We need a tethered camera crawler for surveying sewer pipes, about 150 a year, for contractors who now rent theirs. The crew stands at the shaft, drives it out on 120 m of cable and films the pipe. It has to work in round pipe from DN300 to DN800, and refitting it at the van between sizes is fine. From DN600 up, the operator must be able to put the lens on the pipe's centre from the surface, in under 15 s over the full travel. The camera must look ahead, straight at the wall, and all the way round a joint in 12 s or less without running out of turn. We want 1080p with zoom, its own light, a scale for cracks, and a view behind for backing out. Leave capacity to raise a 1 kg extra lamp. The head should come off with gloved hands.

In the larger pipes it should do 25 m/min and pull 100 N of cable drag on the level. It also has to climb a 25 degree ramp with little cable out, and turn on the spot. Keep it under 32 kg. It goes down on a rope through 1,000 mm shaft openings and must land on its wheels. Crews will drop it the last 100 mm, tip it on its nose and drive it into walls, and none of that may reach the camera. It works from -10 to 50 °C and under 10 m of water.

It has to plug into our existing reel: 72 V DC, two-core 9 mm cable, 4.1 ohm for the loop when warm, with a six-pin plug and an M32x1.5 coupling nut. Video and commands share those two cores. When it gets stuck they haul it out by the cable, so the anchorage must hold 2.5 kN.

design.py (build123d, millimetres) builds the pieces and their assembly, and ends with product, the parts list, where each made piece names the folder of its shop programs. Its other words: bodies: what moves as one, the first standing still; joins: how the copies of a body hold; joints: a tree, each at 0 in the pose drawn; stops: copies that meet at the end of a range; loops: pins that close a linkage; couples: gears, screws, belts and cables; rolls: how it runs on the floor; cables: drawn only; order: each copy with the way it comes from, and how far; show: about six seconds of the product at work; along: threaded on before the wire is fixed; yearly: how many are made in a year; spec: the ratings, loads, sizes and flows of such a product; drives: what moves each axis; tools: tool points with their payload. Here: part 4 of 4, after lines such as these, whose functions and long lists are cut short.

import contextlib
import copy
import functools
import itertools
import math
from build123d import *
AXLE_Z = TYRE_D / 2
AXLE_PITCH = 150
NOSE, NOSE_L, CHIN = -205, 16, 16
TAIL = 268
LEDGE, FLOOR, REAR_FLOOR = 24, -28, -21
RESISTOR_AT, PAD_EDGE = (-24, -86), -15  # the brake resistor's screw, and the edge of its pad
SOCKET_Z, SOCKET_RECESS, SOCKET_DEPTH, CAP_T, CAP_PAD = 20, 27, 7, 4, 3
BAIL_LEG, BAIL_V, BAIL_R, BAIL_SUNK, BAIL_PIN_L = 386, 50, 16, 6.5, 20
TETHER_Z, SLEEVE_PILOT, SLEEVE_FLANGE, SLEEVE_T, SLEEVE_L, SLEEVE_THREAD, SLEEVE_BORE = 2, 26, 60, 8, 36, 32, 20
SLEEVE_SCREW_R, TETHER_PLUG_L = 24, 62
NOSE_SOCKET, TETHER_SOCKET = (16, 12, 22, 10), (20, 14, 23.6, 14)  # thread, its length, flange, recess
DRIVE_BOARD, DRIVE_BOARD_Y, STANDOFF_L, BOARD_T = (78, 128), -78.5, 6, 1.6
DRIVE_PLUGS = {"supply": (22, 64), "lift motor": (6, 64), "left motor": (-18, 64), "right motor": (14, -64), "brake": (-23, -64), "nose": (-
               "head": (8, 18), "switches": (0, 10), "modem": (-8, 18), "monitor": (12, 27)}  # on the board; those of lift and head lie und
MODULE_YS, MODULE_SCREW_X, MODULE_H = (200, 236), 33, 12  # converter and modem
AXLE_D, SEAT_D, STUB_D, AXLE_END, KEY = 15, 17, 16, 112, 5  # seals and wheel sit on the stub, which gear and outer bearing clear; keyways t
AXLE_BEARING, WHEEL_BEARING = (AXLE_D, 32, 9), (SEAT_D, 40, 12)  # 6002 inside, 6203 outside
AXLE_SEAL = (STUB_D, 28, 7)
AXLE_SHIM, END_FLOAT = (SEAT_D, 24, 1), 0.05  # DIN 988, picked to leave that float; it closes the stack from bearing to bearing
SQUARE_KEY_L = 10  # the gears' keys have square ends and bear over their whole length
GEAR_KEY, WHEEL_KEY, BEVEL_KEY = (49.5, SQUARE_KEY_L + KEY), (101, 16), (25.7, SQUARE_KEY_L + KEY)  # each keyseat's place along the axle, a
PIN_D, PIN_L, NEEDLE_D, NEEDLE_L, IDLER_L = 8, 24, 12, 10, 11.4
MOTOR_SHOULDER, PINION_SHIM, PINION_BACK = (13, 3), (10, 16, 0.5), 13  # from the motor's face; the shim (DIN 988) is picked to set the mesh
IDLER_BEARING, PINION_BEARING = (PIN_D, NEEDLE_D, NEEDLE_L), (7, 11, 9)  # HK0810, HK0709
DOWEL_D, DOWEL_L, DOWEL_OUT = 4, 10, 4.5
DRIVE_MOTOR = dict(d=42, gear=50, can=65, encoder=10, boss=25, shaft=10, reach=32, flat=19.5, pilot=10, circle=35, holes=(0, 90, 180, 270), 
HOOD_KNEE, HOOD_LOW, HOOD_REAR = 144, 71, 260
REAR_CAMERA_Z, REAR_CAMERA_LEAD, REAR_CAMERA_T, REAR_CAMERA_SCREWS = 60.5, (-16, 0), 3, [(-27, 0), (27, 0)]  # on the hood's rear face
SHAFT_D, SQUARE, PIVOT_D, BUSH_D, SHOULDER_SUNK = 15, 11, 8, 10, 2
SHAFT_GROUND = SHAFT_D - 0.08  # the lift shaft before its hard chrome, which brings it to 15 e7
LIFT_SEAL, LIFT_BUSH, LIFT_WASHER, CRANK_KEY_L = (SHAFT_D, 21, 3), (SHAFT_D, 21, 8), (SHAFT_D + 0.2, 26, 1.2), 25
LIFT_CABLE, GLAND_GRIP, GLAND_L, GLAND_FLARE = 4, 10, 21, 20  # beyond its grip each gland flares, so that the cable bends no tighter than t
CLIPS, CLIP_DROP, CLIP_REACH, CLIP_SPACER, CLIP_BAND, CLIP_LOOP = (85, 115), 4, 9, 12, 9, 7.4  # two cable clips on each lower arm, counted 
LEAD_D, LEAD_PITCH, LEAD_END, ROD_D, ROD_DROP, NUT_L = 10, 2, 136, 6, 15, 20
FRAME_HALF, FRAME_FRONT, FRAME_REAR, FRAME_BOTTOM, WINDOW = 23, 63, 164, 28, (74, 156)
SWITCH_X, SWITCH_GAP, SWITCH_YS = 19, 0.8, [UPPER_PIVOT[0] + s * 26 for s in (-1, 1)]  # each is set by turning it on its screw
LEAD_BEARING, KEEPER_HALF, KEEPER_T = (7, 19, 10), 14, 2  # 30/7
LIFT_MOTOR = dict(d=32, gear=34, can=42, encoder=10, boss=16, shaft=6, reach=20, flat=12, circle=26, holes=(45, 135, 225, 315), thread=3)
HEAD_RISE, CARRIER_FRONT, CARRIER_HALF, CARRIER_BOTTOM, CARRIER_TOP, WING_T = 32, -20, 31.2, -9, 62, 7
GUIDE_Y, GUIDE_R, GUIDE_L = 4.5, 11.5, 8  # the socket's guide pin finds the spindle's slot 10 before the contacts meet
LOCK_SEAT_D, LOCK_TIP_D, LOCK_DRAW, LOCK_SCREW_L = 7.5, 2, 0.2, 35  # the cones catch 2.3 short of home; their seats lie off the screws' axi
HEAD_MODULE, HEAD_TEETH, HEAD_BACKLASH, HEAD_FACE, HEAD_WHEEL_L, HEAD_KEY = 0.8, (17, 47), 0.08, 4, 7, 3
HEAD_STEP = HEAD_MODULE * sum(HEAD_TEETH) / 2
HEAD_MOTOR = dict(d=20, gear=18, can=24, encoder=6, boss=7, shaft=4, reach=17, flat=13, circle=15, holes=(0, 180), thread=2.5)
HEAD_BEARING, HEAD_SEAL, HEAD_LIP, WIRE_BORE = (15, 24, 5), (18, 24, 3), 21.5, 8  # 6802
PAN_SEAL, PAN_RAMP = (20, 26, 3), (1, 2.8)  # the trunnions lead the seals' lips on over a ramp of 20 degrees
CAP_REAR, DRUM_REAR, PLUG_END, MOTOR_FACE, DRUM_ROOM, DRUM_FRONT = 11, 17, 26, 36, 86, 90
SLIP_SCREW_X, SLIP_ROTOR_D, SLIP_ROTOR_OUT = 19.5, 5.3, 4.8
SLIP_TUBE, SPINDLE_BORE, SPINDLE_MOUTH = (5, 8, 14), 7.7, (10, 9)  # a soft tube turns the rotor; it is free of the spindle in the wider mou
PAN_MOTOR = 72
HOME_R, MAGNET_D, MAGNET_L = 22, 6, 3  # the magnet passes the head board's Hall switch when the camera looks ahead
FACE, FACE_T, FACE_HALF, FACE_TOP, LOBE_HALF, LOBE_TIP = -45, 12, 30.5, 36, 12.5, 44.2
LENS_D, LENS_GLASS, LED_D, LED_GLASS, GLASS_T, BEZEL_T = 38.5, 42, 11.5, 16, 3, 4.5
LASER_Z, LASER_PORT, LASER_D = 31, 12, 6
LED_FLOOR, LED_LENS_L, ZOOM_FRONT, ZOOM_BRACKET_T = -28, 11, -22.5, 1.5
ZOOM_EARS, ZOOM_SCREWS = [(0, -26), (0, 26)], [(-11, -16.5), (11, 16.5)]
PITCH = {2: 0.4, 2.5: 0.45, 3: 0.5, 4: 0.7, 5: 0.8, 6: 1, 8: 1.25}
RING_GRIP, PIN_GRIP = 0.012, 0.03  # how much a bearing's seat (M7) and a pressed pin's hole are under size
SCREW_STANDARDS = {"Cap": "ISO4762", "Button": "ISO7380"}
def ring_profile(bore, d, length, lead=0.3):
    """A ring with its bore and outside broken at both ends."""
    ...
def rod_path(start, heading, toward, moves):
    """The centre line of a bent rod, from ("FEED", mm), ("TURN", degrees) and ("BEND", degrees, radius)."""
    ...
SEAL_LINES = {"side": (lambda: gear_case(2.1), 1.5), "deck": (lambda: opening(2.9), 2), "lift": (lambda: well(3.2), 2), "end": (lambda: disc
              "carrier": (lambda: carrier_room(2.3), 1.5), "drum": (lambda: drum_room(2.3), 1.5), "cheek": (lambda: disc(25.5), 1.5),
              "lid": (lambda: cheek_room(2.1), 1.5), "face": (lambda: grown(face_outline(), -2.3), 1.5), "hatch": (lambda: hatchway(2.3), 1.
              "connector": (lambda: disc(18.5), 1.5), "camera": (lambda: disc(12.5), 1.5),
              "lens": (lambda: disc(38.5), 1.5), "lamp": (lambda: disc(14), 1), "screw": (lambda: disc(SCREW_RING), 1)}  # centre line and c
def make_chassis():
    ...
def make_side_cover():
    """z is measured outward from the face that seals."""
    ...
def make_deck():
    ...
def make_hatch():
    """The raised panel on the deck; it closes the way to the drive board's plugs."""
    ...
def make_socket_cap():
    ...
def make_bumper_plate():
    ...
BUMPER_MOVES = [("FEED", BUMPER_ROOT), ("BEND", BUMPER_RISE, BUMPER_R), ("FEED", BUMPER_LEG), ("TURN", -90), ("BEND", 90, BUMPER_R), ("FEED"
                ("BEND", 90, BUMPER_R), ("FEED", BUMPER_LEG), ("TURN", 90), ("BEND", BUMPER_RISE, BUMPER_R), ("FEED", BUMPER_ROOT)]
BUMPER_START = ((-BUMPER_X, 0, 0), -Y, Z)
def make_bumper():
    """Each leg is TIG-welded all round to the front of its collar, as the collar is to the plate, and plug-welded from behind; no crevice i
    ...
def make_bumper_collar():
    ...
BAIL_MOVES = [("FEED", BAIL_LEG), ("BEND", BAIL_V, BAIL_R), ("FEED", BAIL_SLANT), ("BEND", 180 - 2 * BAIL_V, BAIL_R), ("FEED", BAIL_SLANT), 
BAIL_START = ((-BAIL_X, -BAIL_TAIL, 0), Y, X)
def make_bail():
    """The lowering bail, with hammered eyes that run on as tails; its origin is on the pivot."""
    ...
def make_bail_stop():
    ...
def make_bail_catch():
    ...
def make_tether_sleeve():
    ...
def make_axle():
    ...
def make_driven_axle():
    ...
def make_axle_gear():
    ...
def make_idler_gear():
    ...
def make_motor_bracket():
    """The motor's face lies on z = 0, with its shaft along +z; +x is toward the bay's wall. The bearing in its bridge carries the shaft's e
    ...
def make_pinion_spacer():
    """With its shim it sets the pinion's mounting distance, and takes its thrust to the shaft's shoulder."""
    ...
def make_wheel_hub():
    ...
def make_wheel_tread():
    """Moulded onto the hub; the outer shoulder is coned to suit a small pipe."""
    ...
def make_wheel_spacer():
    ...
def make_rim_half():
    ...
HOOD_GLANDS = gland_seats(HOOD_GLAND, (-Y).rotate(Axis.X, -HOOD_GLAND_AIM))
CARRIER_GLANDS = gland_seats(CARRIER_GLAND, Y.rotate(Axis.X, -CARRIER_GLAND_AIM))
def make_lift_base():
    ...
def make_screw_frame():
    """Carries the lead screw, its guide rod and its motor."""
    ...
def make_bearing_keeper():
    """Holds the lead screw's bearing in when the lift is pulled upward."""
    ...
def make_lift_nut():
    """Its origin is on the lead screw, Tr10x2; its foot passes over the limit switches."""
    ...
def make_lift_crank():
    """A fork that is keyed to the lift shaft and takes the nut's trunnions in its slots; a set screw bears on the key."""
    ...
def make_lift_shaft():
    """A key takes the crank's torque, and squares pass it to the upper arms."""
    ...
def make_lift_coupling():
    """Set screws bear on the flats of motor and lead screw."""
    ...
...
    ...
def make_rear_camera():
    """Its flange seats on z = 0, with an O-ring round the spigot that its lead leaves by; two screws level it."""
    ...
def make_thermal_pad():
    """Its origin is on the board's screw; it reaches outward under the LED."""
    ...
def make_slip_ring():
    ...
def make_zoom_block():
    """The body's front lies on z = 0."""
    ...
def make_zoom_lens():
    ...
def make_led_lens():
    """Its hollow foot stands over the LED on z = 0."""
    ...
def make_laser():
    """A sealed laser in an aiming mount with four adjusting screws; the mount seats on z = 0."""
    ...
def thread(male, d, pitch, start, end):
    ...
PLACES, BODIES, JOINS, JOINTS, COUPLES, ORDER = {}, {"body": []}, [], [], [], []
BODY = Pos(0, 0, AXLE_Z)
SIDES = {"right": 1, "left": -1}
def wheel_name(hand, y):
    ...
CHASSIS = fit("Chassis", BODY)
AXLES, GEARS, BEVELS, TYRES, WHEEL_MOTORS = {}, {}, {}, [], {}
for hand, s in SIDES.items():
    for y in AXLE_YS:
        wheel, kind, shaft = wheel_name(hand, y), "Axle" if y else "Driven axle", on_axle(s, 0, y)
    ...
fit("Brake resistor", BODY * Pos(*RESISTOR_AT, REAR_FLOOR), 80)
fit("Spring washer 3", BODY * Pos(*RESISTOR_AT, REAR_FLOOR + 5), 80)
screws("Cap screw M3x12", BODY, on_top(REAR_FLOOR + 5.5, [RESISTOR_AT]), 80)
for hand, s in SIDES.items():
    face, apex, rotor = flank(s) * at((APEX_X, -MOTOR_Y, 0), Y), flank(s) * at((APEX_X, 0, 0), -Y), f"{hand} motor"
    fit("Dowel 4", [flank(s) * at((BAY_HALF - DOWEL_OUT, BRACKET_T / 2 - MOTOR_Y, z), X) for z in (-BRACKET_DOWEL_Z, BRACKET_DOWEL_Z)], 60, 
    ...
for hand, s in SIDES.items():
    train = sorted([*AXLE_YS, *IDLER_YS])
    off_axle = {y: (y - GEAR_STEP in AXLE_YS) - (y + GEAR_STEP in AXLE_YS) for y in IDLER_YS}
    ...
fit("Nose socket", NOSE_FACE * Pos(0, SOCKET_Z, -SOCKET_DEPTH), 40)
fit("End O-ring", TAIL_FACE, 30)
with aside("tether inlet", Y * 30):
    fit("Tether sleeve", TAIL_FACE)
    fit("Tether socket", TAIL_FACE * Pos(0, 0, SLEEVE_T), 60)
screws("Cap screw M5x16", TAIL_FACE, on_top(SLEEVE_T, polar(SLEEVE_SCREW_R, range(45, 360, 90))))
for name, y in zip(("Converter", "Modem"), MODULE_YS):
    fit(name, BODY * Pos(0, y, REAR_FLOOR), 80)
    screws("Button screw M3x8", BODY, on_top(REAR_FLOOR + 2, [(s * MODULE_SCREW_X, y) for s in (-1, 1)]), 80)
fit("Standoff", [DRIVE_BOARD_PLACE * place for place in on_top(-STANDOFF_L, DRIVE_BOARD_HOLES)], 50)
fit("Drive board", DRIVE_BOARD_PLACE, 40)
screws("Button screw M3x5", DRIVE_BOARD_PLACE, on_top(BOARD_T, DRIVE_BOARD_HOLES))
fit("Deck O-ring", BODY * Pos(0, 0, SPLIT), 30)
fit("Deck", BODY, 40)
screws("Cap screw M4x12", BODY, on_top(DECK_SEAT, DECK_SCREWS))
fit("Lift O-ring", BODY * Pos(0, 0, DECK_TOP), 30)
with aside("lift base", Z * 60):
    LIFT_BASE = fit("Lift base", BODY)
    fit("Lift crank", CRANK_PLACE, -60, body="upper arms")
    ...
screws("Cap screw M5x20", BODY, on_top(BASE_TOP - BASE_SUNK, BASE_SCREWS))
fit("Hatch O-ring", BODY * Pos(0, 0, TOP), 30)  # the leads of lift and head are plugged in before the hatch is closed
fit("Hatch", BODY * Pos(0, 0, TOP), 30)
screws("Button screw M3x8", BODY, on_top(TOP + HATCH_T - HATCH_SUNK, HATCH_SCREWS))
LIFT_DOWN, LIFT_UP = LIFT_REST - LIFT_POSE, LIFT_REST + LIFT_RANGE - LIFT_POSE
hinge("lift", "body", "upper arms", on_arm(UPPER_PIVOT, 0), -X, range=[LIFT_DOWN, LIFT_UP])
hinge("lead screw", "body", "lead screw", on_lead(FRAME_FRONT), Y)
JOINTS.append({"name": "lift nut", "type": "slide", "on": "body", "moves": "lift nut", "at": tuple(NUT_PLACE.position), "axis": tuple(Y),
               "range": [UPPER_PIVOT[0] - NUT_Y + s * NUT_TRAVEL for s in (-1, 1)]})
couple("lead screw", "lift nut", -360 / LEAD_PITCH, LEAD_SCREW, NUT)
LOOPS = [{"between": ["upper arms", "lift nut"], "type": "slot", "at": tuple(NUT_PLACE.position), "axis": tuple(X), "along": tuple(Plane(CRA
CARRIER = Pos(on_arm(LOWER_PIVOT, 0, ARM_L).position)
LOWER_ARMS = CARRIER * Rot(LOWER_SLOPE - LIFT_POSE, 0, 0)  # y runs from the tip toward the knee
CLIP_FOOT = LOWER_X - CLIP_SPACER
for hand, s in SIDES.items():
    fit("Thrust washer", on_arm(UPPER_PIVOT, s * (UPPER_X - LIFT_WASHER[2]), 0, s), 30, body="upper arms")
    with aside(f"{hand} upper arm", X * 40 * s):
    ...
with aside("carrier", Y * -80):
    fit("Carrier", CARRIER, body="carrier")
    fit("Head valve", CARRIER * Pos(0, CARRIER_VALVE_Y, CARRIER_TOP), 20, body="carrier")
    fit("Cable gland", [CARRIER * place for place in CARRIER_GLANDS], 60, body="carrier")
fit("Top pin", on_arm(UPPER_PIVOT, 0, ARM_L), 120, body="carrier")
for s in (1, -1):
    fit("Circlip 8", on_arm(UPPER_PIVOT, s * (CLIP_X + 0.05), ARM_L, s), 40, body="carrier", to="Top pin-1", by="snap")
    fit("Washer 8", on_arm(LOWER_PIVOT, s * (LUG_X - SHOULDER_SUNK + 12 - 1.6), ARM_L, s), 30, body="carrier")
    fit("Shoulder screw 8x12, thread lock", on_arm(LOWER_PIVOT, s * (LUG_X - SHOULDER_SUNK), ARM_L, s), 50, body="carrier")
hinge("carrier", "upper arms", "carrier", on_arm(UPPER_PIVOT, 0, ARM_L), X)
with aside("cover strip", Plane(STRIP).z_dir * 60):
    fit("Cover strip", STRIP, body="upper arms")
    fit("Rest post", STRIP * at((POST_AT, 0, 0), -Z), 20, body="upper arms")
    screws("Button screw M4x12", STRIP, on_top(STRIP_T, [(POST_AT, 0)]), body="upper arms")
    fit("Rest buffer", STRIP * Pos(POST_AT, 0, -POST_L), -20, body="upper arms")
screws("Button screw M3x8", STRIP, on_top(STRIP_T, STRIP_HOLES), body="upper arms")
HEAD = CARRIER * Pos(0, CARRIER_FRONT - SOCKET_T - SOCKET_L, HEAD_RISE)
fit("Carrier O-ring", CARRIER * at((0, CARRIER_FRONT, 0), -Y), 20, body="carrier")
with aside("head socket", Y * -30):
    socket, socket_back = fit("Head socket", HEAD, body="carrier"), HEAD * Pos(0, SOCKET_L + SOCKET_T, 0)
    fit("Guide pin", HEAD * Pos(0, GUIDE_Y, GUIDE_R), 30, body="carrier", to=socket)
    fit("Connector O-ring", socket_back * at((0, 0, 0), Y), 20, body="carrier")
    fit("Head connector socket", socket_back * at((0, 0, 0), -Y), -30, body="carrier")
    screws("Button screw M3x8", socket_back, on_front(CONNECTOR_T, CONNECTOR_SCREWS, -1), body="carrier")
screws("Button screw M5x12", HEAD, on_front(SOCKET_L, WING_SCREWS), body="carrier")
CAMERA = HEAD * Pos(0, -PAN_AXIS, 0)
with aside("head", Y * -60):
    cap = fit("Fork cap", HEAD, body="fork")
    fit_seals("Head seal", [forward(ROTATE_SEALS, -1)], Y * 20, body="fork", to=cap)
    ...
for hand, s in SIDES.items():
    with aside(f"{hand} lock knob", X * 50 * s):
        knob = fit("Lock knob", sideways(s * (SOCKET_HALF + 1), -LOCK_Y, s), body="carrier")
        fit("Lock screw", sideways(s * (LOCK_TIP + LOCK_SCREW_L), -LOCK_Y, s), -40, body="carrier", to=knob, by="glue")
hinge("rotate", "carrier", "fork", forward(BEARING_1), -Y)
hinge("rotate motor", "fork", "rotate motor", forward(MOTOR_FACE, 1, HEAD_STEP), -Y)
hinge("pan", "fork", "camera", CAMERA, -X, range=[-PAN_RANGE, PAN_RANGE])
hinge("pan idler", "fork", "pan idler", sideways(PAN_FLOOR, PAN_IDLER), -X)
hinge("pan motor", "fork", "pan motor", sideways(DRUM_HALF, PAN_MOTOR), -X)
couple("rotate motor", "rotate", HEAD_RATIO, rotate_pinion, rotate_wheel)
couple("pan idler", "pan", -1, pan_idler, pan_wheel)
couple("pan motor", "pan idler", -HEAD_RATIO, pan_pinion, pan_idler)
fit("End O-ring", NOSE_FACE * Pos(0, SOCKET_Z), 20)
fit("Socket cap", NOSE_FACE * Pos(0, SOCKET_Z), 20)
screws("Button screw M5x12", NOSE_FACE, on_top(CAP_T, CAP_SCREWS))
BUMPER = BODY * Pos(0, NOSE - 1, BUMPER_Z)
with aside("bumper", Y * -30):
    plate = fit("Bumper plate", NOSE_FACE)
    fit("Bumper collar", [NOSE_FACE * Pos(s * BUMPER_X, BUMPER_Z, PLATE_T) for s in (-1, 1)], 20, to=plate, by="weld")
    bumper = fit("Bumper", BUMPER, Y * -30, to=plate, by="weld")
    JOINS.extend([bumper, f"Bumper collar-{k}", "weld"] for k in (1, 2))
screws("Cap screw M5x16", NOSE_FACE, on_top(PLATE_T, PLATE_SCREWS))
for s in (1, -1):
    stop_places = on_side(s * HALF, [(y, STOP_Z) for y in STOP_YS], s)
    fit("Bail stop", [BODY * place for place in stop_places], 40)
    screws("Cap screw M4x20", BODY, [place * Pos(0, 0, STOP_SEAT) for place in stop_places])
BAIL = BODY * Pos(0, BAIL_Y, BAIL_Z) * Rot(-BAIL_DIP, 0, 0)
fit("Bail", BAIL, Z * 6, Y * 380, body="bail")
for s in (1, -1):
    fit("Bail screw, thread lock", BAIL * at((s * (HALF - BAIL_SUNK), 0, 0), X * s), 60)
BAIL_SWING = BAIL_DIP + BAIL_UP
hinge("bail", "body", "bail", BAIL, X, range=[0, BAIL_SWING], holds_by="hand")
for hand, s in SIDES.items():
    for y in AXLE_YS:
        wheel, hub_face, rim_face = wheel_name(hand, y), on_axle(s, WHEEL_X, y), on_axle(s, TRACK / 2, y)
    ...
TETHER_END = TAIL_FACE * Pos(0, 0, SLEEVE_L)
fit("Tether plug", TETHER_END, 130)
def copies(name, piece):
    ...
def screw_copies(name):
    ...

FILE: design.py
if __name__ == "__main__":
    assembly = Compound(children=[
        *copies("Chassis", make_chassis()),  # Chassis
        *copies("Side cover", make_side_cover()),  # Side cover
        *copies("Deck", make_deck()),  # Deck
        *copies("Hatch", make_hatch()),  # Hatch
        *copies("Socket cap", make_socket_cap()),  # Socket cap
        *copies("Bumper plate", make_bumper_plate()),  # Bumper plate
        *copies("Bumper", make_bumper()),  # Bumper
        *copies("Bumper collar", make_bumper_collar()),  # Bumper collar
        *copies("Bail", make_bail()),  # Bail
        *copies("Bail stop", make_bail_stop()),  # Bail stop
        *copies("Bail catch", make_bail_catch()),  # Bail catch
        *copies("Tether sleeve", make_tether_sleeve()),  # Tether sleeve
        *copies("Axle", make_axle()),  # Axle
        *copies("Driven axle", make_driven_axle()),  # Driven axle
        *copies("Axle gear", make_axle_gear()),  # Axle gear
        *copies("Idler gear", make_idler_gear()),  # Idler gear
        *copies("Motor bracket", make_motor_bracket()),  # Motor bracket
        *copies("Pinion spacer", make_pinion_spacer()),  # Pinion spacer
        *copies("Wheel hub", make_wheel_hub()),  # Wheel hub
        *copies("Wheel tread", make_wheel_tread()),  # Wheel tread
        *copies("Wheel spacer", make_wheel_spacer()),  # Wheel spacer
        *copies("Rim half", make_rim_half()),  # Rim half
        *copies("Lift base", make_lift_base()),  # Lift base
        *copies("Screw frame", make_screw_frame()),  # Screw frame
        *copies("Bearing keeper", make_bearing_keeper()),  # Bearing keeper
        *copies("Lift nut", make_lift_nut()),  # Lift nut
        *copies("Lift crank", make_lift_crank()),  # Lift crank
        *copies("Lift shaft", make_lift_shaft()),  # Lift shaft
        *copies("Lift coupling", make_lift_coupling()),  # Lift coupling
        *copies("Lower arm", make_lower_arm()),  # Lower arm
        *copies("Upper arm", make_upper_arm()),  # Upper arm
        *copies("Cover strip", make_cover_strip()),  # Cover strip
        *copies("Rest post", make_rest_post()),  # Rest post
        *copies("Top pin", make_top_pin()),  # Top pin
        *copies("Carrier", make_carrier()),  # Carrier
        *copies("Head socket", make_head_socket()),  # Head socket
        *copies("Lock knob", make_lock_knob()),  # Lock knob
        *copies("Head spindle", make_head_spindle()),  # Head spindle
        *copies("Fork cap", make_fork_cap()),  # Fork cap
        *copies("Motor plate", make_motor_plate()),  # Motor plate
        *copies("Fork drum", make_fork_drum()),  # Fork drum
        *copies("Gear cheek", make_gear_cheek()),  # Gear cheek
        *copies("Wire cheek", make_wire_cheek()),  # Wire cheek
        *copies("Cheek lid", make_cheek_lid()),  # Cheek lid
        *copies("Head wheel", make_head_wheel()),  # Head wheel
        *copies("Pan idler", make_pan_idler()),  # Pan idler
        *copies("Head pinion", make_head_pinion()),  # Head pinion
        *copies("Gear trunnion", make_gear_trunnion()),  # Gear trunnion
        *copies("Wire trunnion", make_wire_trunnion()),  # Wire trunnion
        *copies("Camera housing", make_camera_housing()),  # Camera housing
        *copies("Window plate", make_window_plate()),  # Window plate
        *copies("Face plate", make_face_plate()),  # Face plate
        *copies("Zoom bracket", make_zoom_bracket()),  # Zoom bracket
        *copies("Drive board", make_drive_board()),  # Drive board
        *copies("Head board", make_head_board()),  # Head board
        *copies("LED board", make_led_board()),  # LED board
        *copies("Tyre", make_tyre()),  # Tyre
        *copies("Wheel motor", make_gear_motor(DRIVE_MOTOR)),  # Wheel motor
        *copies("Wheel motor shaft", make_motor_shaft(DRIVE_MOTOR)),  # Wheel motor shaft
        *copies("Lift motor", make_gear_motor(LIFT_MOTOR)),  # Lift motor
        *copies("Lift motor shaft", make_motor_shaft(LIFT_MOTOR)),  # Lift motor shaft
        *copies("Head motor", make_gear_motor(HEAD_MOTOR)),  # Head motor
        *copies("Head motor shaft", make_motor_shaft(HEAD_MOTOR)),  # Head motor shaft
        *copies("Bevel pinion", make_bevel_pinion()),  # Bevel pinion
        *copies("Bevel wheel", make_bevel_wheel()),  # Bevel wheel
        *copies("Lead screw", make_lead_screw()),  # Lead screw
        *copies("Guide rod", make_pin(ROD_D, FRAME_REAR - FRAME_FRONT - 1)),  # Guide rod
        *copies("Bearing 6002 outer ring", make_outer_ring(*AXLE_BEARING)),  # Bearing 6002 outer ring
        *copies("Bearing 6002 inner ring", make_inner_ring(*AXLE_BEARING)),  # Bearing 6002 inner ring
        *copies("Bearing 6203 outer ring", make_outer_ring(*WHEEL_BEARING)),  # Bearing 6203 outer ring
        *copies("Bearing 6203 inner ring", make_inner_ring(*WHEEL_BEARING)),  # Bearing 6203 inner ring
        *copies("Bearing 6802 outer ring", make_outer_ring(*HEAD_BEARING)),  # Bearing 6802 outer ring
        *copies("Bearing 6802 inner ring", make_inner_ring(*HEAD_BEARING)),  # Bearing 6802 inner ring
        *copies("Bearing 30-7 outer ring", make_outer_ring(*LEAD_BEARING)),  # Bearing 30-7 outer ring
        *copies("Bearing 30-7 inner ring", make_inner_ring(*LEAD_BEARING)),  # Bearing 30-7 inner ring
        *copies("Idler bearing cup", make_needle_cup(*IDLER_BEARING)),  # Idler bearing cup
        *copies("Idler bearing needles", make_needles(*IDLER_BEARING[::2], 15)),  # Idler bearing needles
        *copies("Pinion bearing cup", make_needle_cup(*PINION_BEARING)),  # Pinion bearing cup
        *copies("Pinion bearing needles", make_needles(*PINION_BEARING[::2], 13)),  # Pinion bearing needles
        *copies("Bush 8", make_bush(PIVOT_D + 0.03, BUSH_D, 7.5, 15)),  # Bush 8
        *copies("Bush 15", make_round(*ring_profile(SHAFT_D + 0.02, LIFT_BUSH[1] + PIN_GRIP, LIFT_BUSH[2]))),  # Bush 15
        *copies("Thrust washer", make_ring(*LIFT_WASHER)),  # Thrust washer
        *copies("Axle shim", make_ring(SEAT_D + 0.1, *AXLE_SHIM[1:])),  # Axle shim
        *copies("Pinion shim", make_ring(PINION_SHIM[0] + 0.1, *PINION_SHIM[1:])),  # Pinion shim
        *copies("Axle seal", make_lip_seal(*AXLE_SEAL)),  # Axle seal
        *copies("Lift seal", make_lip_seal(SHAFT_GROUND, *LIFT_SEAL[1:])),  # Lift seal
        *copies("Head seal", make_lip_seal(*HEAD_SEAL)),  # Head seal
        *copies("Pan seal", make_lip_seal(*PAN_SEAL)),  # Pan seal
        *copies("Side O-ring", make_o_ring("side")),  # Side O-ring
        *copies("Deck O-ring", make_o_ring("deck")),  # Deck O-ring
        *copies("Lift O-ring", make_o_ring("lift")),  # Lift O-ring
        *copies("End O-ring", make_o_ring("end")),  # End O-ring
        *copies("Carrier O-ring", make_o_ring("carrier")),  # Carrier O-ring
        *copies("Drum O-ring", make_o_ring("drum")),  # Drum O-ring
        *copies("Cheek O-ring", make_o_ring("cheek")),  # Cheek O-ring
        *copies("Lid O-ring", make_o_ring("lid")),  # Lid O-ring
        *copies("Face O-ring", make_o_ring("face")),  # Face O-ring
        *copies("Hatch O-ring", make_o_ring("hatch")),  # Hatch O-ring
        *copies("Connector O-ring", make_o_ring("connector")),  # Connector O-ring
        *copies("Camera O-ring", make_o_ring("camera")),  # Camera O-ring
        *copies("Lens O-ring", make_o_ring("lens")),  # Lens O-ring
        *copies("Lamp O-ring", make_o_ring("lamp")),  # Lamp O-ring
        *copies("Screw O-ring", make_o_ring("screw")),  # Screw O-ring
        *copies("Plug O-ring", make_plug_o_ring()),  # Plug O-ring
        *copies("Wire bush", make_ring(7, 8.1, 3)),  # Wire bush
        *copies("Cable sleeve", make_ring(5.2, WIRE_BORE + 0.1, 5)),  # Cable sleeve
        *copies("Converter", make_module(37)),  # Converter
        *copies("Modem", make_module(30)),  # Modem
        *copies("Brake resistor", make_brake_resistor()),  # Brake resistor
        *copies("Limit switch", make_limit_switch()),  # Limit switch
        *copies("Nose socket", make_panel_socket(*NOSE_SOCKET)),  # Nose socket
        *copies("Tether socket", make_panel_socket(*TETHER_SOCKET)),  # Tether socket
        *copies("Tether plug", make_tether_plug()),  # Tether plug
        *copies("Head connector socket", make_flange_socket()),  # Head connector socket
        *copies("Head connector plug", make_head_plug()),  # Head connector plug
        *copies("Cable gland", make_gland()),  # Cable gland
        *copies("Cable clip", make_cable_clip()),  # Cable clip
        *copies("Cable clip liner", make_ring(*CLIP_LINER)),  # Cable clip liner

        *copies("Clip spacer", make_ring(4.3, 8, CLIP_SPACER)),  # Clip spacer
        *copies("Fill valve", make_fill_valve()),  # Fill valve
        *copies("Head valve", make_head_valve()),  # Head valve
        *copies("Slip ring", make_slip_ring()),  # Slip ring
        *copies("Slip ring rotor", make_ring(3.4, SLIP_ROTOR_D, SLIP_ROTOR_OUT + 4.9)),  # Slip ring rotor
        *copies("Slip ring tube", make_ring(*SLIP_TUBE)),  # Slip ring tube
        *copies("Thermal pad", make_thermal_pad()),  # Thermal pad
        *copies("Rear camera", make_rear_camera()),  # Rear camera
        *copies("Zoom block", make_zoom_block()),  # Zoom block
        *copies("Zoom lens", make_zoom_lens()),  # Zoom lens
        *copies("Laser", make_laser()),  # Laser
        *copies("Home magnet", make_round((0, 0), (MAGNET_D / 2, 0), (MAGNET_D / 2, MAGNET_L), (0, MAGNET_L))),  # Home magnet
        *copies("Lens window", make_round((0, 0), (LENS_GLASS / 2, 0), (LENS_GLASS / 2, GLASS_T), (0, GLASS_T))),  # Lens window
        *copies("LED window", make_round((0, 0), (LED_GLASS / 2, 0), (LED_GLASS / 2, GLASS_T), (0, GLASS_T))),  # LED window
        *copies("LED lens", make_led_lens()),  # LED lens
        *copies("Rest buffer", make_rest_buffer()),  # Rest buffer
        *copies("Standoff", make_standoff()),  # Standoff
        *copies("Key 5x10", make_key(KEY, SQUARE_KEY_L, round_ends=False)),  # Key 5x10
        *copies("Key 5x16", make_key(KEY, WHEEL_KEY[1])),  # Key 5x16
        *copies("Key 5x25", make_key(KEY, CRANK_KEY_L)),  # Key 5x25
        *copies("Key 3x6", make_key(HEAD_KEY, 6)),  # Key 3x6
        *copies("Circlip 15", make_circlip(14.3, 1, 2.2, 3.6)),  # Circlip 15
        *copies("Circlip 8", make_circlip(7.6, 0.8, 1.5, 3.2)),  # Circlip 8
        *copies("Idler pin", make_pin(PIN_D, PIN_L)),  # Idler pin
        *copies("Pan idler pin", make_pin(5, 14)),  # Pan idler pin
        *copies("Dowel 3", make_pin(3, 10)),  # Dowel 3
        *copies("Dowel 4", make_pin(DOWEL_D, DOWEL_L)),  # Dowel 4
        *copies("Guide pin", make_pin(DOWEL_D, GUIDE_L)),  # Guide pin
        *copies("Spring washer 3", make_ring(3.2, 7, 0.5)),  # Spring washer 3
        *copies("Washer 5", make_ring(5.3, 20, 1)),  # Washer 5
        *copies("Washer 6", make_ring(6.4, 25, 1.5)),  # Washer 6
        *copies("Washer 8", make_ring(8.4, 16, 1.6)),  # Washer 8
        *copies("Lock nut M6", make_lock_nut()),  # Lock nut M6
        *copies("Lock screw", make_set_screw(8, LOCK_SCREW_L, LOCK_TIP_D)),  # Lock screw
        *copies("Set screw M4x5, thread lock", make_set_screw(4, 5)),  # Set screw M4x5, thread lock
        *copies("Shoulder screw 8x12, thread lock", make_shoulder_screw(12, 5.5)),  # Shoulder screw 8x12, thread lock
        *copies("Bail screw, thread lock", make_shoulder_screw(BAIL_PIN_L, 3)),  # Bail screw, thread lock
        *screw_copies("Button screw M3x5"),  # Button screw M3x5, thread lock
        *screw_copies("Button screw M3x8"),  # Button screw M3x8, thread lock
        *screw_copies("Button screw M4x12"),  # Button screw M4x12, thread lock
        *screw_copies("Button screw M4x20"),  # Button screw M4x20, thread lock
        *screw_copies("Button screw M5x10"),  # Button screw M5x10, thread lock
        *screw_copies("Button screw M5x12"),  # Button screw M5x12, thread lock
        *screw_copies("Button screw M6x16"),  # Button screw M6x16, thread lock
        *screw_copies("Cap screw M2x4"),  # Cap screw M2x4, thread lock
        *screw_copies("Cap screw M2x5"),  # Cap screw M2x5, nylon patch
        *screw_copies("Cap screw M2.5x6"),  # Cap screw M2.5x6, thread lock
        *screw_copies("Cap screw M2.5x16"),  # Cap screw M2.5x16, thread lock
        *screw_copies("Cap screw M3x12"),  # Cap screw M3x12, thread lock
        *screw_copies("Cap screw M3x16"),  # Cap screw M3x16, thread lock
        *screw_copies("Cap screw M4x12"),  # Cap screw M4x12, thread lock
        *screw_copies("Cap screw M4x20"),  # Cap screw M4x20, thread lock
        *screw_copies("Cap screw M4x50"),  # Cap screw M4x50, thread lock
        *screw_copies("Cap screw M5x16"),  # Cap screw M5x16, thread lock
        *screw_copies("Cap screw M5x20"),  # Cap screw M5x20, thread lock
        *screw_copies("Cap screw M6x65"),  # Cap screw M6x65, thread lock
    ])


# ================================================================ the product
def made(name, material, finish):
    return {name: {"folder": name.lower().replace(" ", "_"), "material": material, "finish": finish}}


def bought(name, sold_as, material=None, finish=None, grams=None, *threads, flexible=False):
    facts = {"bought": sold_as, "material": material, "finish": finish, "grams": grams, "threads": list(threads), "flexible": flexible}
    return {name: {word: fact for word, fact in facts.items() if fact}}


def gear_motor(name, sold_as, motor, grams, shaft_grams):
    return bought(name, sold_as, "steel", "bright steel", grams, *motor_threads(motor)) | bought(f"{name} shaft", sold_as, "steel", "bright steel", shaft_grams)


def needle_bearing(name, sold_as, cup_grams, needle_grams):
    return (bought(f"{name} cup", sold_as, "case-hardened sheet steel", "bright steel", cup_grams)
            | bought(f"{name} needles", sold_as, "bearing steel 100Cr6 needles in a steel cage", "bright steel", needle_grams))


def stub(d, pitch, length, start=0):
    """The male thread that a fitting screws in by."""
    return thread(True, d, pitch, (0, 0, -start), (0, 0, -length))


def o_ring(which):
    line, cord = SEAL_LINES[which]
    length = line().outer_wire().length
    return bought(f"{which.capitalize()} O-ring", f"O-ring {round(length / math.pi - cord)} x {cord}, NBR 70", "rubber NBR", "black rubber", round(length * cord ** 2 / 1000, 2))


def run(body, frame, d, *corners):
    """Points of a cable along straight lines through the corners, bent to three diameters."""
    spots = [(frame * Pos(corner)).position for corner in corners]
    ways = [(b - a).normalized() for a, b in zip(spots, spots[1:])]
    points = [(spots[0], ways[0])]
    for spot, before, after in zip(spots[1:], ways, ways[1:]):
        back = 3.05 * d * math.tan(math.radians(before.get_angle(after)) / 2)
        points += [(spot - before * back, before), (spot + after * back, after)]
    return [[body, tuple(spot), tuple(way)] for spot, way in points + [(spots[-1], ways[-1])]]


def cable(d, *runs, finish="black rubber"):
    return {"d": d, "finish": finish, "through": [point for body, frame, *corners in runs for point in run(body, frame, d, *corners)]}


def from_plug(name, aside_by=0):
    """A cable's first points at the drive board: off an edge, or up and over toward the rear."""
    x, y = DRIVE_PLUGS[name][0] + aside_by, DRIVE_PLUGS[name][1] + DRIVE_BOARD_Y
    top = LEDGE + STANDOFF_L + BOARD_T
    return [(x, y, top + 3.7)] if abs(DRIVE_PLUGS[name][1]) == DRIVE_BOARD[1] / 2 else [(x, y, top + 5), (x, y, top + 18)]


def in_gland(seats, s, along):
    """A point on the axis of the gland on that side."""
    return tuple((seats[s < 0] * Pos(0, 0, along)).position)


def up_the_lift(s):
    """Gripped by the hood's gland, the arm's two clips and the carrier's gland, the cable only bends, inside the upper arms and to a radius of 20 at the least.

    A bow of 115, set with the lift down so that it just clears the cover strip, runs from the hood to the first clip, and one of 83 spans a steady 79 from
    the second to the carrier.
    """
    arm, x, z, half = f"{'right' if s > 0 else 'left'} lower arm", s * (CLIP_FOOT - CLIP_LOOP / 2), CLIP_REACH - CLIP_DROP, CLIP_LINER[2] / 2
    return [(arm, LOWER_ARMS, (s * 23, 174, 18.3), (s * 24, 163, 18.3)), (arm, LOWER_ARMS, (x, CLIPS[1] + half, z), (x, CLIPS[0] - half, z)), (arm, LOWER_ARMS, (s * 21, 41, -7.5), (s * 18, 33, -7.5)),
            ("carrier", CARRIER, *[in_gland(CARRIER_GLANDS, s, along) for along in (GLAND_GRIP, -5)])]


def through_hood(s):
    return (s * HOOD_WAY, 59.5, 30), in_gland(HOOD_GLANDS, s, -12), in_gland(HOOD_GLANDS, s, GLAND_GRIP)


def through_carrier(s):
    """The stripped cores, from the gland to the back of the head's socket."""
    x, y, z = in_gland(CARRIER_GLANDS, s, -10)
    return cable(2, ("carrier", CARRIER, in_gland(CARRIER_GLANDS, s, -5), (x, y, z), (x, y, HEAD_RISE - 3.5), (x, 6, HEAD_RISE - 3.5), (s * 1.2, 6, HEAD_RISE + 1), (s * 1.2, CARRIER_FRONT + 3, HEAD_RISE + 1)))


ALUMINIUM, BLACK, BRIGHT, STAINLESS = "aluminium 6061-T6", "black anodised", "aluminium", "stainless steel"
MODULE_TOP, HOOD_WAY = REAR_FLOOR + MODULE_H, 17.5
ZOOM_UNIT = "zoom camera block 1080p, 10x, 12 V 3 W, for -20 to 70 C"
SLIP_UNIT = "capsule slip ring, 12 ways, 2 A"
CLIP_UNIT = "P-clip 4 mm, band 9 wide, rubber-lined stainless steel, M4"

product = {
    "name": "Pipe inspection crawler robot",
    "yearly": 150,
    "pieces": functools.reduce(dict.__or__, [
        *[made(name, ALUMINIUM, BLACK) for name in ("Chassis", "Side cover", "Deck", "Hatch", "Socket cap", "Wheel hub", "Lift base", "Rest post", "Carrier", "Head socket", "Lock knob", "Window plate")],
        *[made(name, ALUMINIUM, BRIGHT) for name in ("Motor bracket", "Rim half", "Screw frame", "Lower arm", "Upper arm", "Fork cap", "Motor plate", "Fork drum", "Gear cheek", "Wire cheek",
                                                     "Camera housing", "Face plate")],
        *[made(name, "stainless steel 304", STAINLESS) for name in ("Bumper plate", "Bumper", "Bumper collar", "Bail", "Wheel spacer", "Bearing keeper")],
        *[made(name, "stainless steel 303", STAINLESS) for name in ("Bail stop", "Bail catch", "Tether sleeve", "Pinion spacer", "Lift coupling", "Top pin", "Head wheel")],
        *[made(name, "stainless steel 316", STAINLESS) for name in ("Axle", "Driven axle", "Lift shaft", "Head spindle", "Gear trunnion", "Wire trunnion")],
        *[made(name, "case-hardening steel 16MnCr5", "bright steel") for name in ("Axle gear", "Idler gear")],
        *[made(name, "phosphor bronze", "bronze") for name in ("Lift nut", "Pan idler")],
        *[made(name, "FR4", "green") for name in ("Drive board", "Head board")],
        made("LED board", "FR4", "black"),
        made("Lift crank", "alloy steel 42CrMo4", "blackened steel"),
        made("Head pinion", "brass C360", "brass"),
        made("Cover strip", "aluminium 5052-H32", BLACK),
        *[made(name, "aluminium 5052-H32", BRIGHT) for name in ("Cheek lid", "Zoom bracket")],
        made("Wheel tread", "rubber NR", "black rubber"),
        bought("Tyre", "tyre 9 x 3.00-4, block tread, foam-filled", "rubber", "black rubber", 850),
        gear_motor("Wheel motor", "DC planetary gear motor 42 mm, 24 V 90 W, 40:1, 88 rpm, 7.4 N m, hardened shaft with shoulder and ground 7 mm pilot, with encoder and suppressor", DRIVE_MOTOR, 780, 28),
        gear_motor("Lift motor", "DC planetary gear motor 32 mm, 24 V 20 W, 51:1, 110 rpm, 1 N m, with encoder and suppressor", LIFT_MOTOR, 290, 6),
        gear_motor("Head motor", "DC planetary gear motor 20 mm, 12 V 3 W, 370:1, 20 rpm, 0.25 N m, with encoder, slip clutch and suppressor", HEAD_MOTOR, 58, 2),
        bought("Bevel pinion", "bevel pinion, module 1.5, 15 teeth, case-hardened, flatted bore 10", "case-hardening steel 16MnCr5", "blackened steel", 28, thread(False, 4, 0.7, (9.4, 0, PINION_SCREW), (5, 0, PINION_SCREW))),
        bought("Bevel wheel", "bevel wheel, module 1.5, 30 teeth, case-hardened, keyed bore 15", "case-hardening steel 16MnCr5", "blackened steel", 70),
        bought("Lead screw", "trapezoidal lead screw Tr10x2 with machined ends", STAINLESS, STAINLESS, 47, thread(True, 6, 1, (0, 0, 0), (0, 0, -9)),
               thread(True, LEAD_D, LEAD_PITCH, (0, 0, LEAD_BEARING[2]), (0, 0, LEAD_END - FRAME_FRONT))),
        bought("Guide rod", "hardened ground shaft 6 h6 x 100", "hardened shaft steel", "bright steel", 22),
        *[bought(f"Bearing {size} {ring} ring", f"BEARING {size}") for size in (6002, 6203, 6802) for ring in ("outer", "inner")],
        *[bought(f"Bearing 30-7 {ring} ring", "double-row angular contact ball bearing 30/7, 7 x 19 x 10, sealed", "bearing steel 100Cr6", "bright steel", grams) for ring, grams in (("outer", 8), ("inner", 4))],
        needle_bearing("Idler bearing", "drawn cup needle bearing HK0810, 8 x 12 x 10", 1.65, 1.35),
        needle_bearing("Pinion bearing", "drawn cup needle bearing HK0709, 7 x 11 x 9", 1.3, 1),
        bought("Bush 8", "flanged plain bush 8 x 10 x 7.5, flange 15, plastic", "filled pa6 with solid lubricant", "dark grey plastic", 0.45),
        bought("Bush 15", "sintered bronze bush 15 x 21 x 8", "sintered bronze", "bronze", 9),
        bought("Thrust washer", "thrust washer 15.2 x 26 x 1.2, plastic", "filled pa6 with solid lubricant", "dark grey plastic", 0.6),
        bought("Axle shim", "shim ring 17 x 24 x 1, steel, DIN 988", "spring steel", "bright steel", 1.8),
        bought("Pinion shim", "shim ring 10 x 16 x 0.5, steel, DIN 988", "spring steel", "bright steel", 0.5),
        bought("Axle seal", "rotary shaft seal 16 x 28 x 7, pressure type with short lip and stainless spring, 5 bar, nbr", "rubber NBR", "black rubber", 6),
        *[bought(name, "spring-energised rotary shaft seal {} x {} x {}, carbon-filled PTFE in a press-in ring, 10 bar".format(*size), "PTFE", "black plastic", grams)
          for name, size, grams in (("Lift seal", LIFT_SEAL, 1.1), ("Head seal", HEAD_SEAL, 1.3), ("Pan seal", PAN_SEAL, 1.4))],
        *map(o_ring, SEAL_LINES),
        bought("Plug O-ring", "O-ring 19 x 1.5, NBR 70", "rubber NBR", "black rubber", 0.2),
        bought("Wire bush", "silicone cable bush for an 8 mm hole", "silicone", "black rubber", 0.05),
        bought("Cable sleeve", "silicone cable sleeve 5 x 8, 5 long", "silicone", "black rubber", 0.2),
        bought("Converter", "isolated DC-DC converter module, 36 to 75 V in, 24 V 12 A out, fused, with PMBus", "aluminium", "black plastic", 70),
        bought("Modem", "power-line modem and video server module, 36 to 75 V, 4 W", "aluminium", "black plastic", 45),
        bought("Brake resistor", "thick-film power resistor TO-247, 10 ohm, rated 100 W on its sink, insulated back", "ceramic", "black plastic", 5),
        bought("Limit switch", "inductive proximity sensor, flat, NPN, 24 V 10 mA, range 2 mm on all metals", "PBT", "orange plastic", 2),
        bought("Nose socket", "sealed and keyed six-pin panel socket M16x1.5, 5 A", STAINLESS, STAINLESS, 20, stub(NOSE_SOCKET[0], 1.5, NOSE_SOCKET[1])),
        bought("Tether socket", "sealed and keyed six-pin panel socket M20x1, 10 A", STAINLESS, STAINLESS, 30, stub(TETHER_SOCKET[0], 1, TETHER_SOCKET[1])),
        bought("Tether plug", "sealed and keyed six-pin cable plug with self-locking M32x1.5 coupling nut and aramid anchor, 10 A", STAINLESS, STAINLESS, 210, thread(False, SLEEVE_THREAD, 1.5, (0, 0, -14), (0, 0, 0))),
        bought("Head connector socket", "sealed and keyed six-pin flange socket 14 mm, rear mounting, 5 A", STAINLESS, STAINLESS, 15),
        bought("Head connector plug", "sealed and keyed six-pin plug insert 16 mm with locating lug, 5 A", "brass", "black plastic", 14),
        bought("Cable gland", "cable gland M8x1.25 with bell-mouth bend relief, IP68, for 3 to 4.2 mm", "PA6", "black plastic", 2, stub(8, PITCH[8], 5)),
        bought("Cable clip", CLIP_UNIT, "stainless steel 316", STAINLESS, 1.5),
        bought("Cable clip liner", CLIP_UNIT, "rubber EPDM", "black rubber", 0.3),
        bought("Clip spacer", "round spacer M4 x 12, bore 4.3, outside 8, stainless", STAINLESS, STAINLESS, 3.4),
        bought("Fill valve", "gas fill valve M10x1 with sealed cap", STAINLESS, STAINLESS, 22, stub(10, 1, 7)),
        bought("Head valve", "gas fill valve M6x0.75 with sealed cap", STAINLESS, STAINLESS, 4, stub(6, 0.75, 6)),
        bought("Slip ring", SLIP_UNIT, "PC", "black plastic", 9),
        bought("Slip ring rotor", SLIP_UNIT, "PC", "black plastic", 0.3),
        bought("Slip ring tube", "silicone tube 5 x 8, 14 long", "silicone", "black rubber", 0.5),
        bought("Thermal pad", "self-adhesive thermal pad 18 x 7.5 x 0.3 with screw hole, glass-reinforced, 3 W/m K", "silicone", "grey plastic", 0.1),
        bought("Rear camera", "flanged rear-view camera, 130 degrees, with two LEDs, IP68, 12 V 1.5 W", "aluminium", "black paint", 40),
        bought("Zoom block", ZOOM_UNIT, "PC", "#26282c plastic", 90, *[thread(False, 2, PITCH[2], (x, y, 0), (x, y, -4.5)) for x, y in ZOOM_SCREWS]),
        bought("Zoom lens", ZOOM_UNIT, "glass", "#143c46 plastic", 2),
        bought("Laser", "sealed red dot laser in aiming mount, 3.3 V 1 mW, class 2", STAINLESS, STAINLESS, 3),
        bought("Home magnet", "epoxy-coated neodymium disc magnet 6 x 3, N42SH", "neodymium", "black paint", 0.6),
        bought("Lens window", "toughened glass window 42 x 3, lapped to 0.03, with clear demisting film, 12 V 0.5 W", "glass", "clear", 10),
        bought("LED window", "frosted toughened glass window 16 x 3, lapped to 0.03", "glass", "#4a4e55 plastic", 1.5),
        bought("LED lens", "TIR lens 10 x 11 for a 3535 LED, 60 degrees", "PC", "clear", 0.6),
        bought("Rest buffer", "rubber foot with stud 10 x 8, M4 x 10, 4 kg", "rubber", "black rubber", 2, thread(True, 4, PITCH[4], (0, 0, 0), (0, 0, 10))),
        bought("Standoff", "brass board pillar M3, 6 long, with stud", "brass", "brass", 1.4, stub(3, PITCH[3], 6, 0.75), thread(False, 3, PITCH[3], (0, 0, 6), (0, 0, 1.5))),
        bought("Key 5x10", "parallel key DIN6885 B 5 x 5 x 10, square ends, steel C45", "steel C45", "bright steel", 2),
        bought("Key 5x25", "parallel key DIN6885 A 5 x 5 x 25, steel C45", "steel C45", "bright steel", 4.7),
        bought("Key 3x6", "parallel key DIN6885 A 3 x 3 x 6, steel C45", "steel C45", "bright steel", 0.4),
        bought("Key 5x16", "parallel key DIN6885 A 5 x 5 x 16, stainless", STAINLESS, STAINLESS, 3),
        bought("Circlip 15", "circlip DIN 471 for a shaft of 15", "spring steel", "blackened steel", 0.7, flexible=True),
        bought("Circlip 8", "circlip DIN 471 for a shaft of 8, stainless", "stainless spring steel 301", STAINLESS, 0.2, flexible=True),
        bought("Idler pin", "hardened dowel pin ISO8734 8 x 24", "bearing steel 100Cr6", "bright steel", 9.4),
        bought("Pan idler pin", "hardened dowel pin ISO8734 5 x 14", "bearing steel 100Cr6", "bright steel", 2.1),
        bought("Dowel 4", "dowel pin ISO2338 4 m6 x 10, stainless A4", "stainless steel 316", STAINLESS, 1),
        bought("Guide pin", "dowel pin ISO2338 4 m6 x 8, stainless A4", "stainless steel 316", STAINLESS, 0.8),
        bought("Spring washer 3", "conical spring washer DIN 6796 M3, 7 x 0.5, stainless", STAINLESS, STAINLESS, 0.1),
        bought("Dowel 3", "ISO2338 3x10", STAINLESS, STAINLESS),
        bought("Washer 5", "penny washer M5, 20 x 1, stainless", STAINLESS, STAINLESS, 2.3),
        bought("Washer 6", "penny washer M6, 25 x 1.5, stainless", STAINLESS, STAINLESS, 5.4),
        bought("Washer 8", "ISO7089 M8", STAINLESS, STAINLESS),
        bought("Lock nut M6", "ISO7040 M6"),
        bought("Lock screw", "cone-point set screw ISO4027 M8 x 35, stainless, with nylon patch", STAINLESS, STAINLESS, 12, stub(8, PITCH[8], LOCK_SCREW_L - 3)),
        bought("Set screw M4x5, thread lock", "ISO4026 M4x5"),
        bought("Shoulder screw 8x12, thread lock", "shoulder screw 8 x 12, M6, ISO 7379, stainless", STAINLESS, STAINLESS, 12, stub(6, PITCH[6], 11, 2.6)),
        bought("Bail screw, thread lock", "low-head shoulder screw 8 x 20, M6, head 13 x 3, stainless A4-70", STAINLESS, STAINLESS, 13, stub(6, PITCH[6], 11, 2.6)),
        *[bought(name, f"{SCREW_STANDARDS[name.split()[0]]} {name.split()[2][:-1]}", STAINLESS, STAINLESS) for name in PLACES if name.split()[0] in SCREW_STANDARDS],
    ]),
    "bodies": BODIES,
    "joins": JOINS,
    "joints": JOINTS,
    "loops": LOOPS,
    "couples": COUPLES,
    "stops": [{"joint": "lift", "at": LIFT_DOWN, "between": ["Rest buffer-1", "Hatch-1"]},
              {"joint": "bail", "at": 0, "between": ["Bail-1", "Bail stop-2"]}, {"joint": "bail", "at": BAIL_SWING, "between": ["Bail-1", "Bail catch-1"]}],
    "rolls": {"along": [0, -1, 0], "wheels": TYRES},
    "drives": [
        *[{"joint": wheel_name(hand, -AXLE_PITCH), "by": WHEEL_MOTORS[hand], "rated": 13, "peak": 26, "speed": 264} for hand in SIDES],
        {"joint": "lift", "by": LIFT_MOTOR_COPIES, "rated": 15, "peak": 30, "speed": 6},
        {"joint": "rotate", "by": ROTATE_MOTOR, "rated": 0.6, "peak": 1, "speed": 40},
        {"joint": "pan", "by": PAN_MOTOR_COPIES, "rated": 0.55, "peak": 0.9, "speed": 40},
    ],
    "tools": [{"on": "Head socket-1", "at": tuple(HEAD.position), "payload_kg": 1}],
    # 54 V, 4.5 A: the reel sends 72 V, of which 120 m of tether (4.1 ohms at 50 C) leave 54 at the full load of 238 W, and 49 with the reel
    #     at 90 C -> tether socket -> converter and modem. The stop button on the reel cuts it.
    # 24 V, 9 A: converter (12 A) -> drive board (15 A fuse) -> two DRV8245 bridges (35 V) for the wheel motors (3.8 A; each limits itself to 8 A),
    #     a DRV8871 for the lift motor (0.8 A, limited to 1 A), the two limit switches, and the head's and the nose's socket (1 A). The controller
    #     reads the converter's input voltage and output current through the monitor cable (PMBus), and slows the wheels to keep the rail
    #     under 9 A and the input over 45 V. Above 27 V a chopper leads what the motors give back (42 W down a slope of 30 degrees) into
    #     the brake resistor on the chassis floor (2.7 A, 73 W).
    # 3.3 V, 0.3 A: drive board -> controller, CAN, pressure and tilt sensors, and the three encoders, in their motors' cables.
    # 12 V, 1.5 A: head board, from 24 V through the lift's right cable (with CAN) and the slip ring -> DRV8848 for the rotate and pan motors
    #     (0.25 A each), zoom block, and the window's film, which is off above 30 C; its 3.3 V feeds both encoders, the lasers, the head's pressure
    #     sensor, the tilt sensor by which rotate finds its centre and the Hall switch by which pan does. A 670 mA driver on its 24 V feeds the
    #     four 3 W LEDs; it gives full light until the thermistor on the LED board reads 70 C, and 30% at 80 C. The lift's left cable takes the
    #     head's video to the modem.
    # 12 V, 0.15 A: modem -> rear camera.
    "cables": [
        cable(9, ("body", Location(), (0, TAIL + SLEEVE_L + TETHER_PLUG_L, AXLE_Z + TETHER_Z), (0, 440, AXLE_Z + TETHER_Z), (0, 540, 4.5), (0, 620, 4.5))),
        cable(3, ("body", BODY, (0, TAIL - 9, TETHER_Z), (0, 210, TETHER_Z), (0, 210, MODULE_TOP)), finish="red plastic"),
        cable(2, ("body", BODY, (4, TAIL - 9, TETHER_Z), (4, 240, TETHER_Z), (4, 240, MODULE_TOP)), finish="blue plastic"),
        cable(5, ("body", BODY, *from_plug("supply"), (22, 0, 35.3), (34, 22, 29), (34, 160, 29), (24, 190, 29), (24, 190, MODULE_TOP)), finish="red plastic"),
        cable(5, ("body", BODY, *from_plug("right motor"), (14, -167, 35.3), (14, -167, 16.4))),
        cable(5, ("body", BODY, *from_plug("left motor"), (-18, 0, 35.3), (-27, 22, 29), (-27, 167, 29), (-17.2, 167, 14.6))),
        cable(4, ("body", BODY, *from_plug("lift motor"), (6, 0, 35.3), (27, 30, 28), (27, 150, 28), (0, 215, 22), (0, 245, 22), (0, 245, 36.4))),
        cable(2, ("body", BODY, *from_plug("switches", 3), (3, -5, 49.6), (10, 28, 26.5), (10, SWITCH_YS[0] - 4, 26.5)), finish="grey plastic"),
        cable(2, ("body", BODY, *from_plug("switches", -3), (-3, -5, 49.6), (-3, 28, 26.5), (-3, 98, 26.5), (6, 110, 26.5), (6, SWITCH_YS[1] - 4, 26.5)), finish="grey plastic"),
        cable(3, ("body", BODY, *from_plug("modem"), (-8, -16, 49.6), (-11, 6, 29), (-36, 30, 28), (-36, 200, 28), (-24, 240, 28), (-24, 240, MODULE_TOP)), finish="blue plastic"),
        cable(3, ("body", BODY, *from_plug("nose"), (-8, -152, 35.3), (0, -168, SOCKET_Z), (0, NOSE + SOCKET_DEPTH + NOSE_SOCKET[1] + 3, SOCKET_Z))),
        cable(3, ("body", BODY, *from_plug("brake"), (-23, -160, 35.3), (-24, -160, REAR_FLOOR + 2.5), (RESISTOR_AT[0], RESISTOR_AT[1] - 15.5, REAR_FLOOR + 2.5)), finish="red plastic"),
        cable(LIFT_CABLE, ("body", BODY, *from_plug("head"), (8, -5, 49.6), (HOOD_WAY, 22, 30), *through_hood(1)), *up_the_lift(1)),
        cable(LIFT_CABLE, ("body", BODY, (-16, 230, MODULE_TOP), (-16, 230, 30), (-32, 190, 33), (-32, 52, 33), (-32, 26, 30), (-HOOD_WAY, 26, 30), *through_hood(-1)), *up_the_lift(-1)),
        *map(through_carrier, (1, -1)),
        cable(2.5, ("body", BODY, (REAR_CAMERA_LEAD[0], HOOD_REAR - 5, REAR_CAMERA_Z), (REAR_CAMERA_LEAD[0], 246, REAR_CAMERA_Z), (-20, 246, MODULE_TOP))),
        cable(2, ("body", BODY, *from_plug("monitor"), (12, -12, 49.6), (22, 12, 40), (36, 20, 33.5), (38, 60, 33.5), (38, 196, 33.5), (26, 200, 33.5), (26, 200, MODULE_TOP)), finish="grey plastic"),
        cable(3, ("carrier", HEAD, (0, 8, 0), (0, SLIP_ROTOR_OUT - MOTOR_FACE, 0))),
        cable(2, ("fork", HEAD, (-4, -56, 0), (-8, -59, 0), (-17, -59, 0), (-25, -65.5, 0), (-37, -65.5, 0), (-40.5, -71, 0), (-41, -75, 0)), finish="red plastic"),
        cable(2, ("fork", HEAD, (-8.5, -81, HEAD_STEP), (-14, -81, 18), (-20, -78, 8), (-25, -68.5, 2), (-37, -68.5, 2), (-40.5, -69, 4.5)), finish="grey plastic"),
        cable(2, ("fork", HEAD, (-16, -PAN_MOTOR, -2), (-22, -PAN_MOTOR, -2), (-28, -68.5, -2), (-37, -68.5, -2), (-40.5, -69, -4.5)), finish="grey plastic"),

        cable(2, ("fork", CAMERA, (-41, 19, 7), (-43, 12, 6), (-43, 0, 1.5), (-34, 0, 1.5)), ("camera", CAMERA, (-24, 0, 1.5), (-16, 0, 1.5)), finish="blue plastic"),
        cable(1.6, ("fork", CAMERA, (-41, 19, -7), (-43, 12, -6), (-43, 0, -1.5), (-34, 0, -1.5)), ("camera", CAMERA, (-26, 0, -1.5), (-19.2, 0, -1.5), (-19.2, LED_FLOOR, -1.5)), finish="red plastic"),
        *[cable(1, ("camera", CAMERA, (0, LED_FLOOR - BOARD_T, s * 25), (0, FACE + FACE_T, s * (LASER_Z - 1))), finish="red plastic") for s in (-1, 1)],
        cable(1, ("camera", CAMERA, (19, LED_FLOOR - BOARD_T, 0), (15.5, FACE + FACE_T + 1, 0), (15.5, FACE + BEZEL_T, 0))),
    ],
    "order": ORDER,
    "show": [
        {"move": {"roll": 300}, "seconds": 1.5},
        {"move": {"lift": LIFT_UP}, "light": True, "seconds": 1.5},
        {"move": {"pan": 75}, "seconds": 1},
        {"move": {"rotate": 360}, "seconds": 2, "steady": True},
        {"move": {"pan": 0, "lift": LIFT_DOWN}, "seconds": 1.5},
        {"move": {"roll": 0, "lift": 0}, "seconds": 1.5},
    ],
    "spec": {
        "grams": 28500,
        "volts": 48, "watts": 240, "ip": 68, "depth_m": 10, "celsius": [-10, 50], "use": "outdoor, wet",
        "loads": [{"on": "Tether sleeve-1", "newtons": 2500, "way": [0, 1, 0], "at": tuple(TETHER_END.position)},
                  {"on": "Bail-1", "newtons": 560, "way": [0, 1, 0], "at": tuple((BAIL * Pos(rod_path(*BAIL_START, BAIL_MOVES) @ 0.5)).position)},  # twice its weight, on the rope
                  {"on": "Bumper-1", "newtons": 280, "way": [0, 0, 1], "at": tuple((BUMPER * Pos(rod_path(*BUMPER_START, BUMPER_MOVES) @ 0.5)).position)}],  # its whole weight, as it tips onto its nose
    },
}
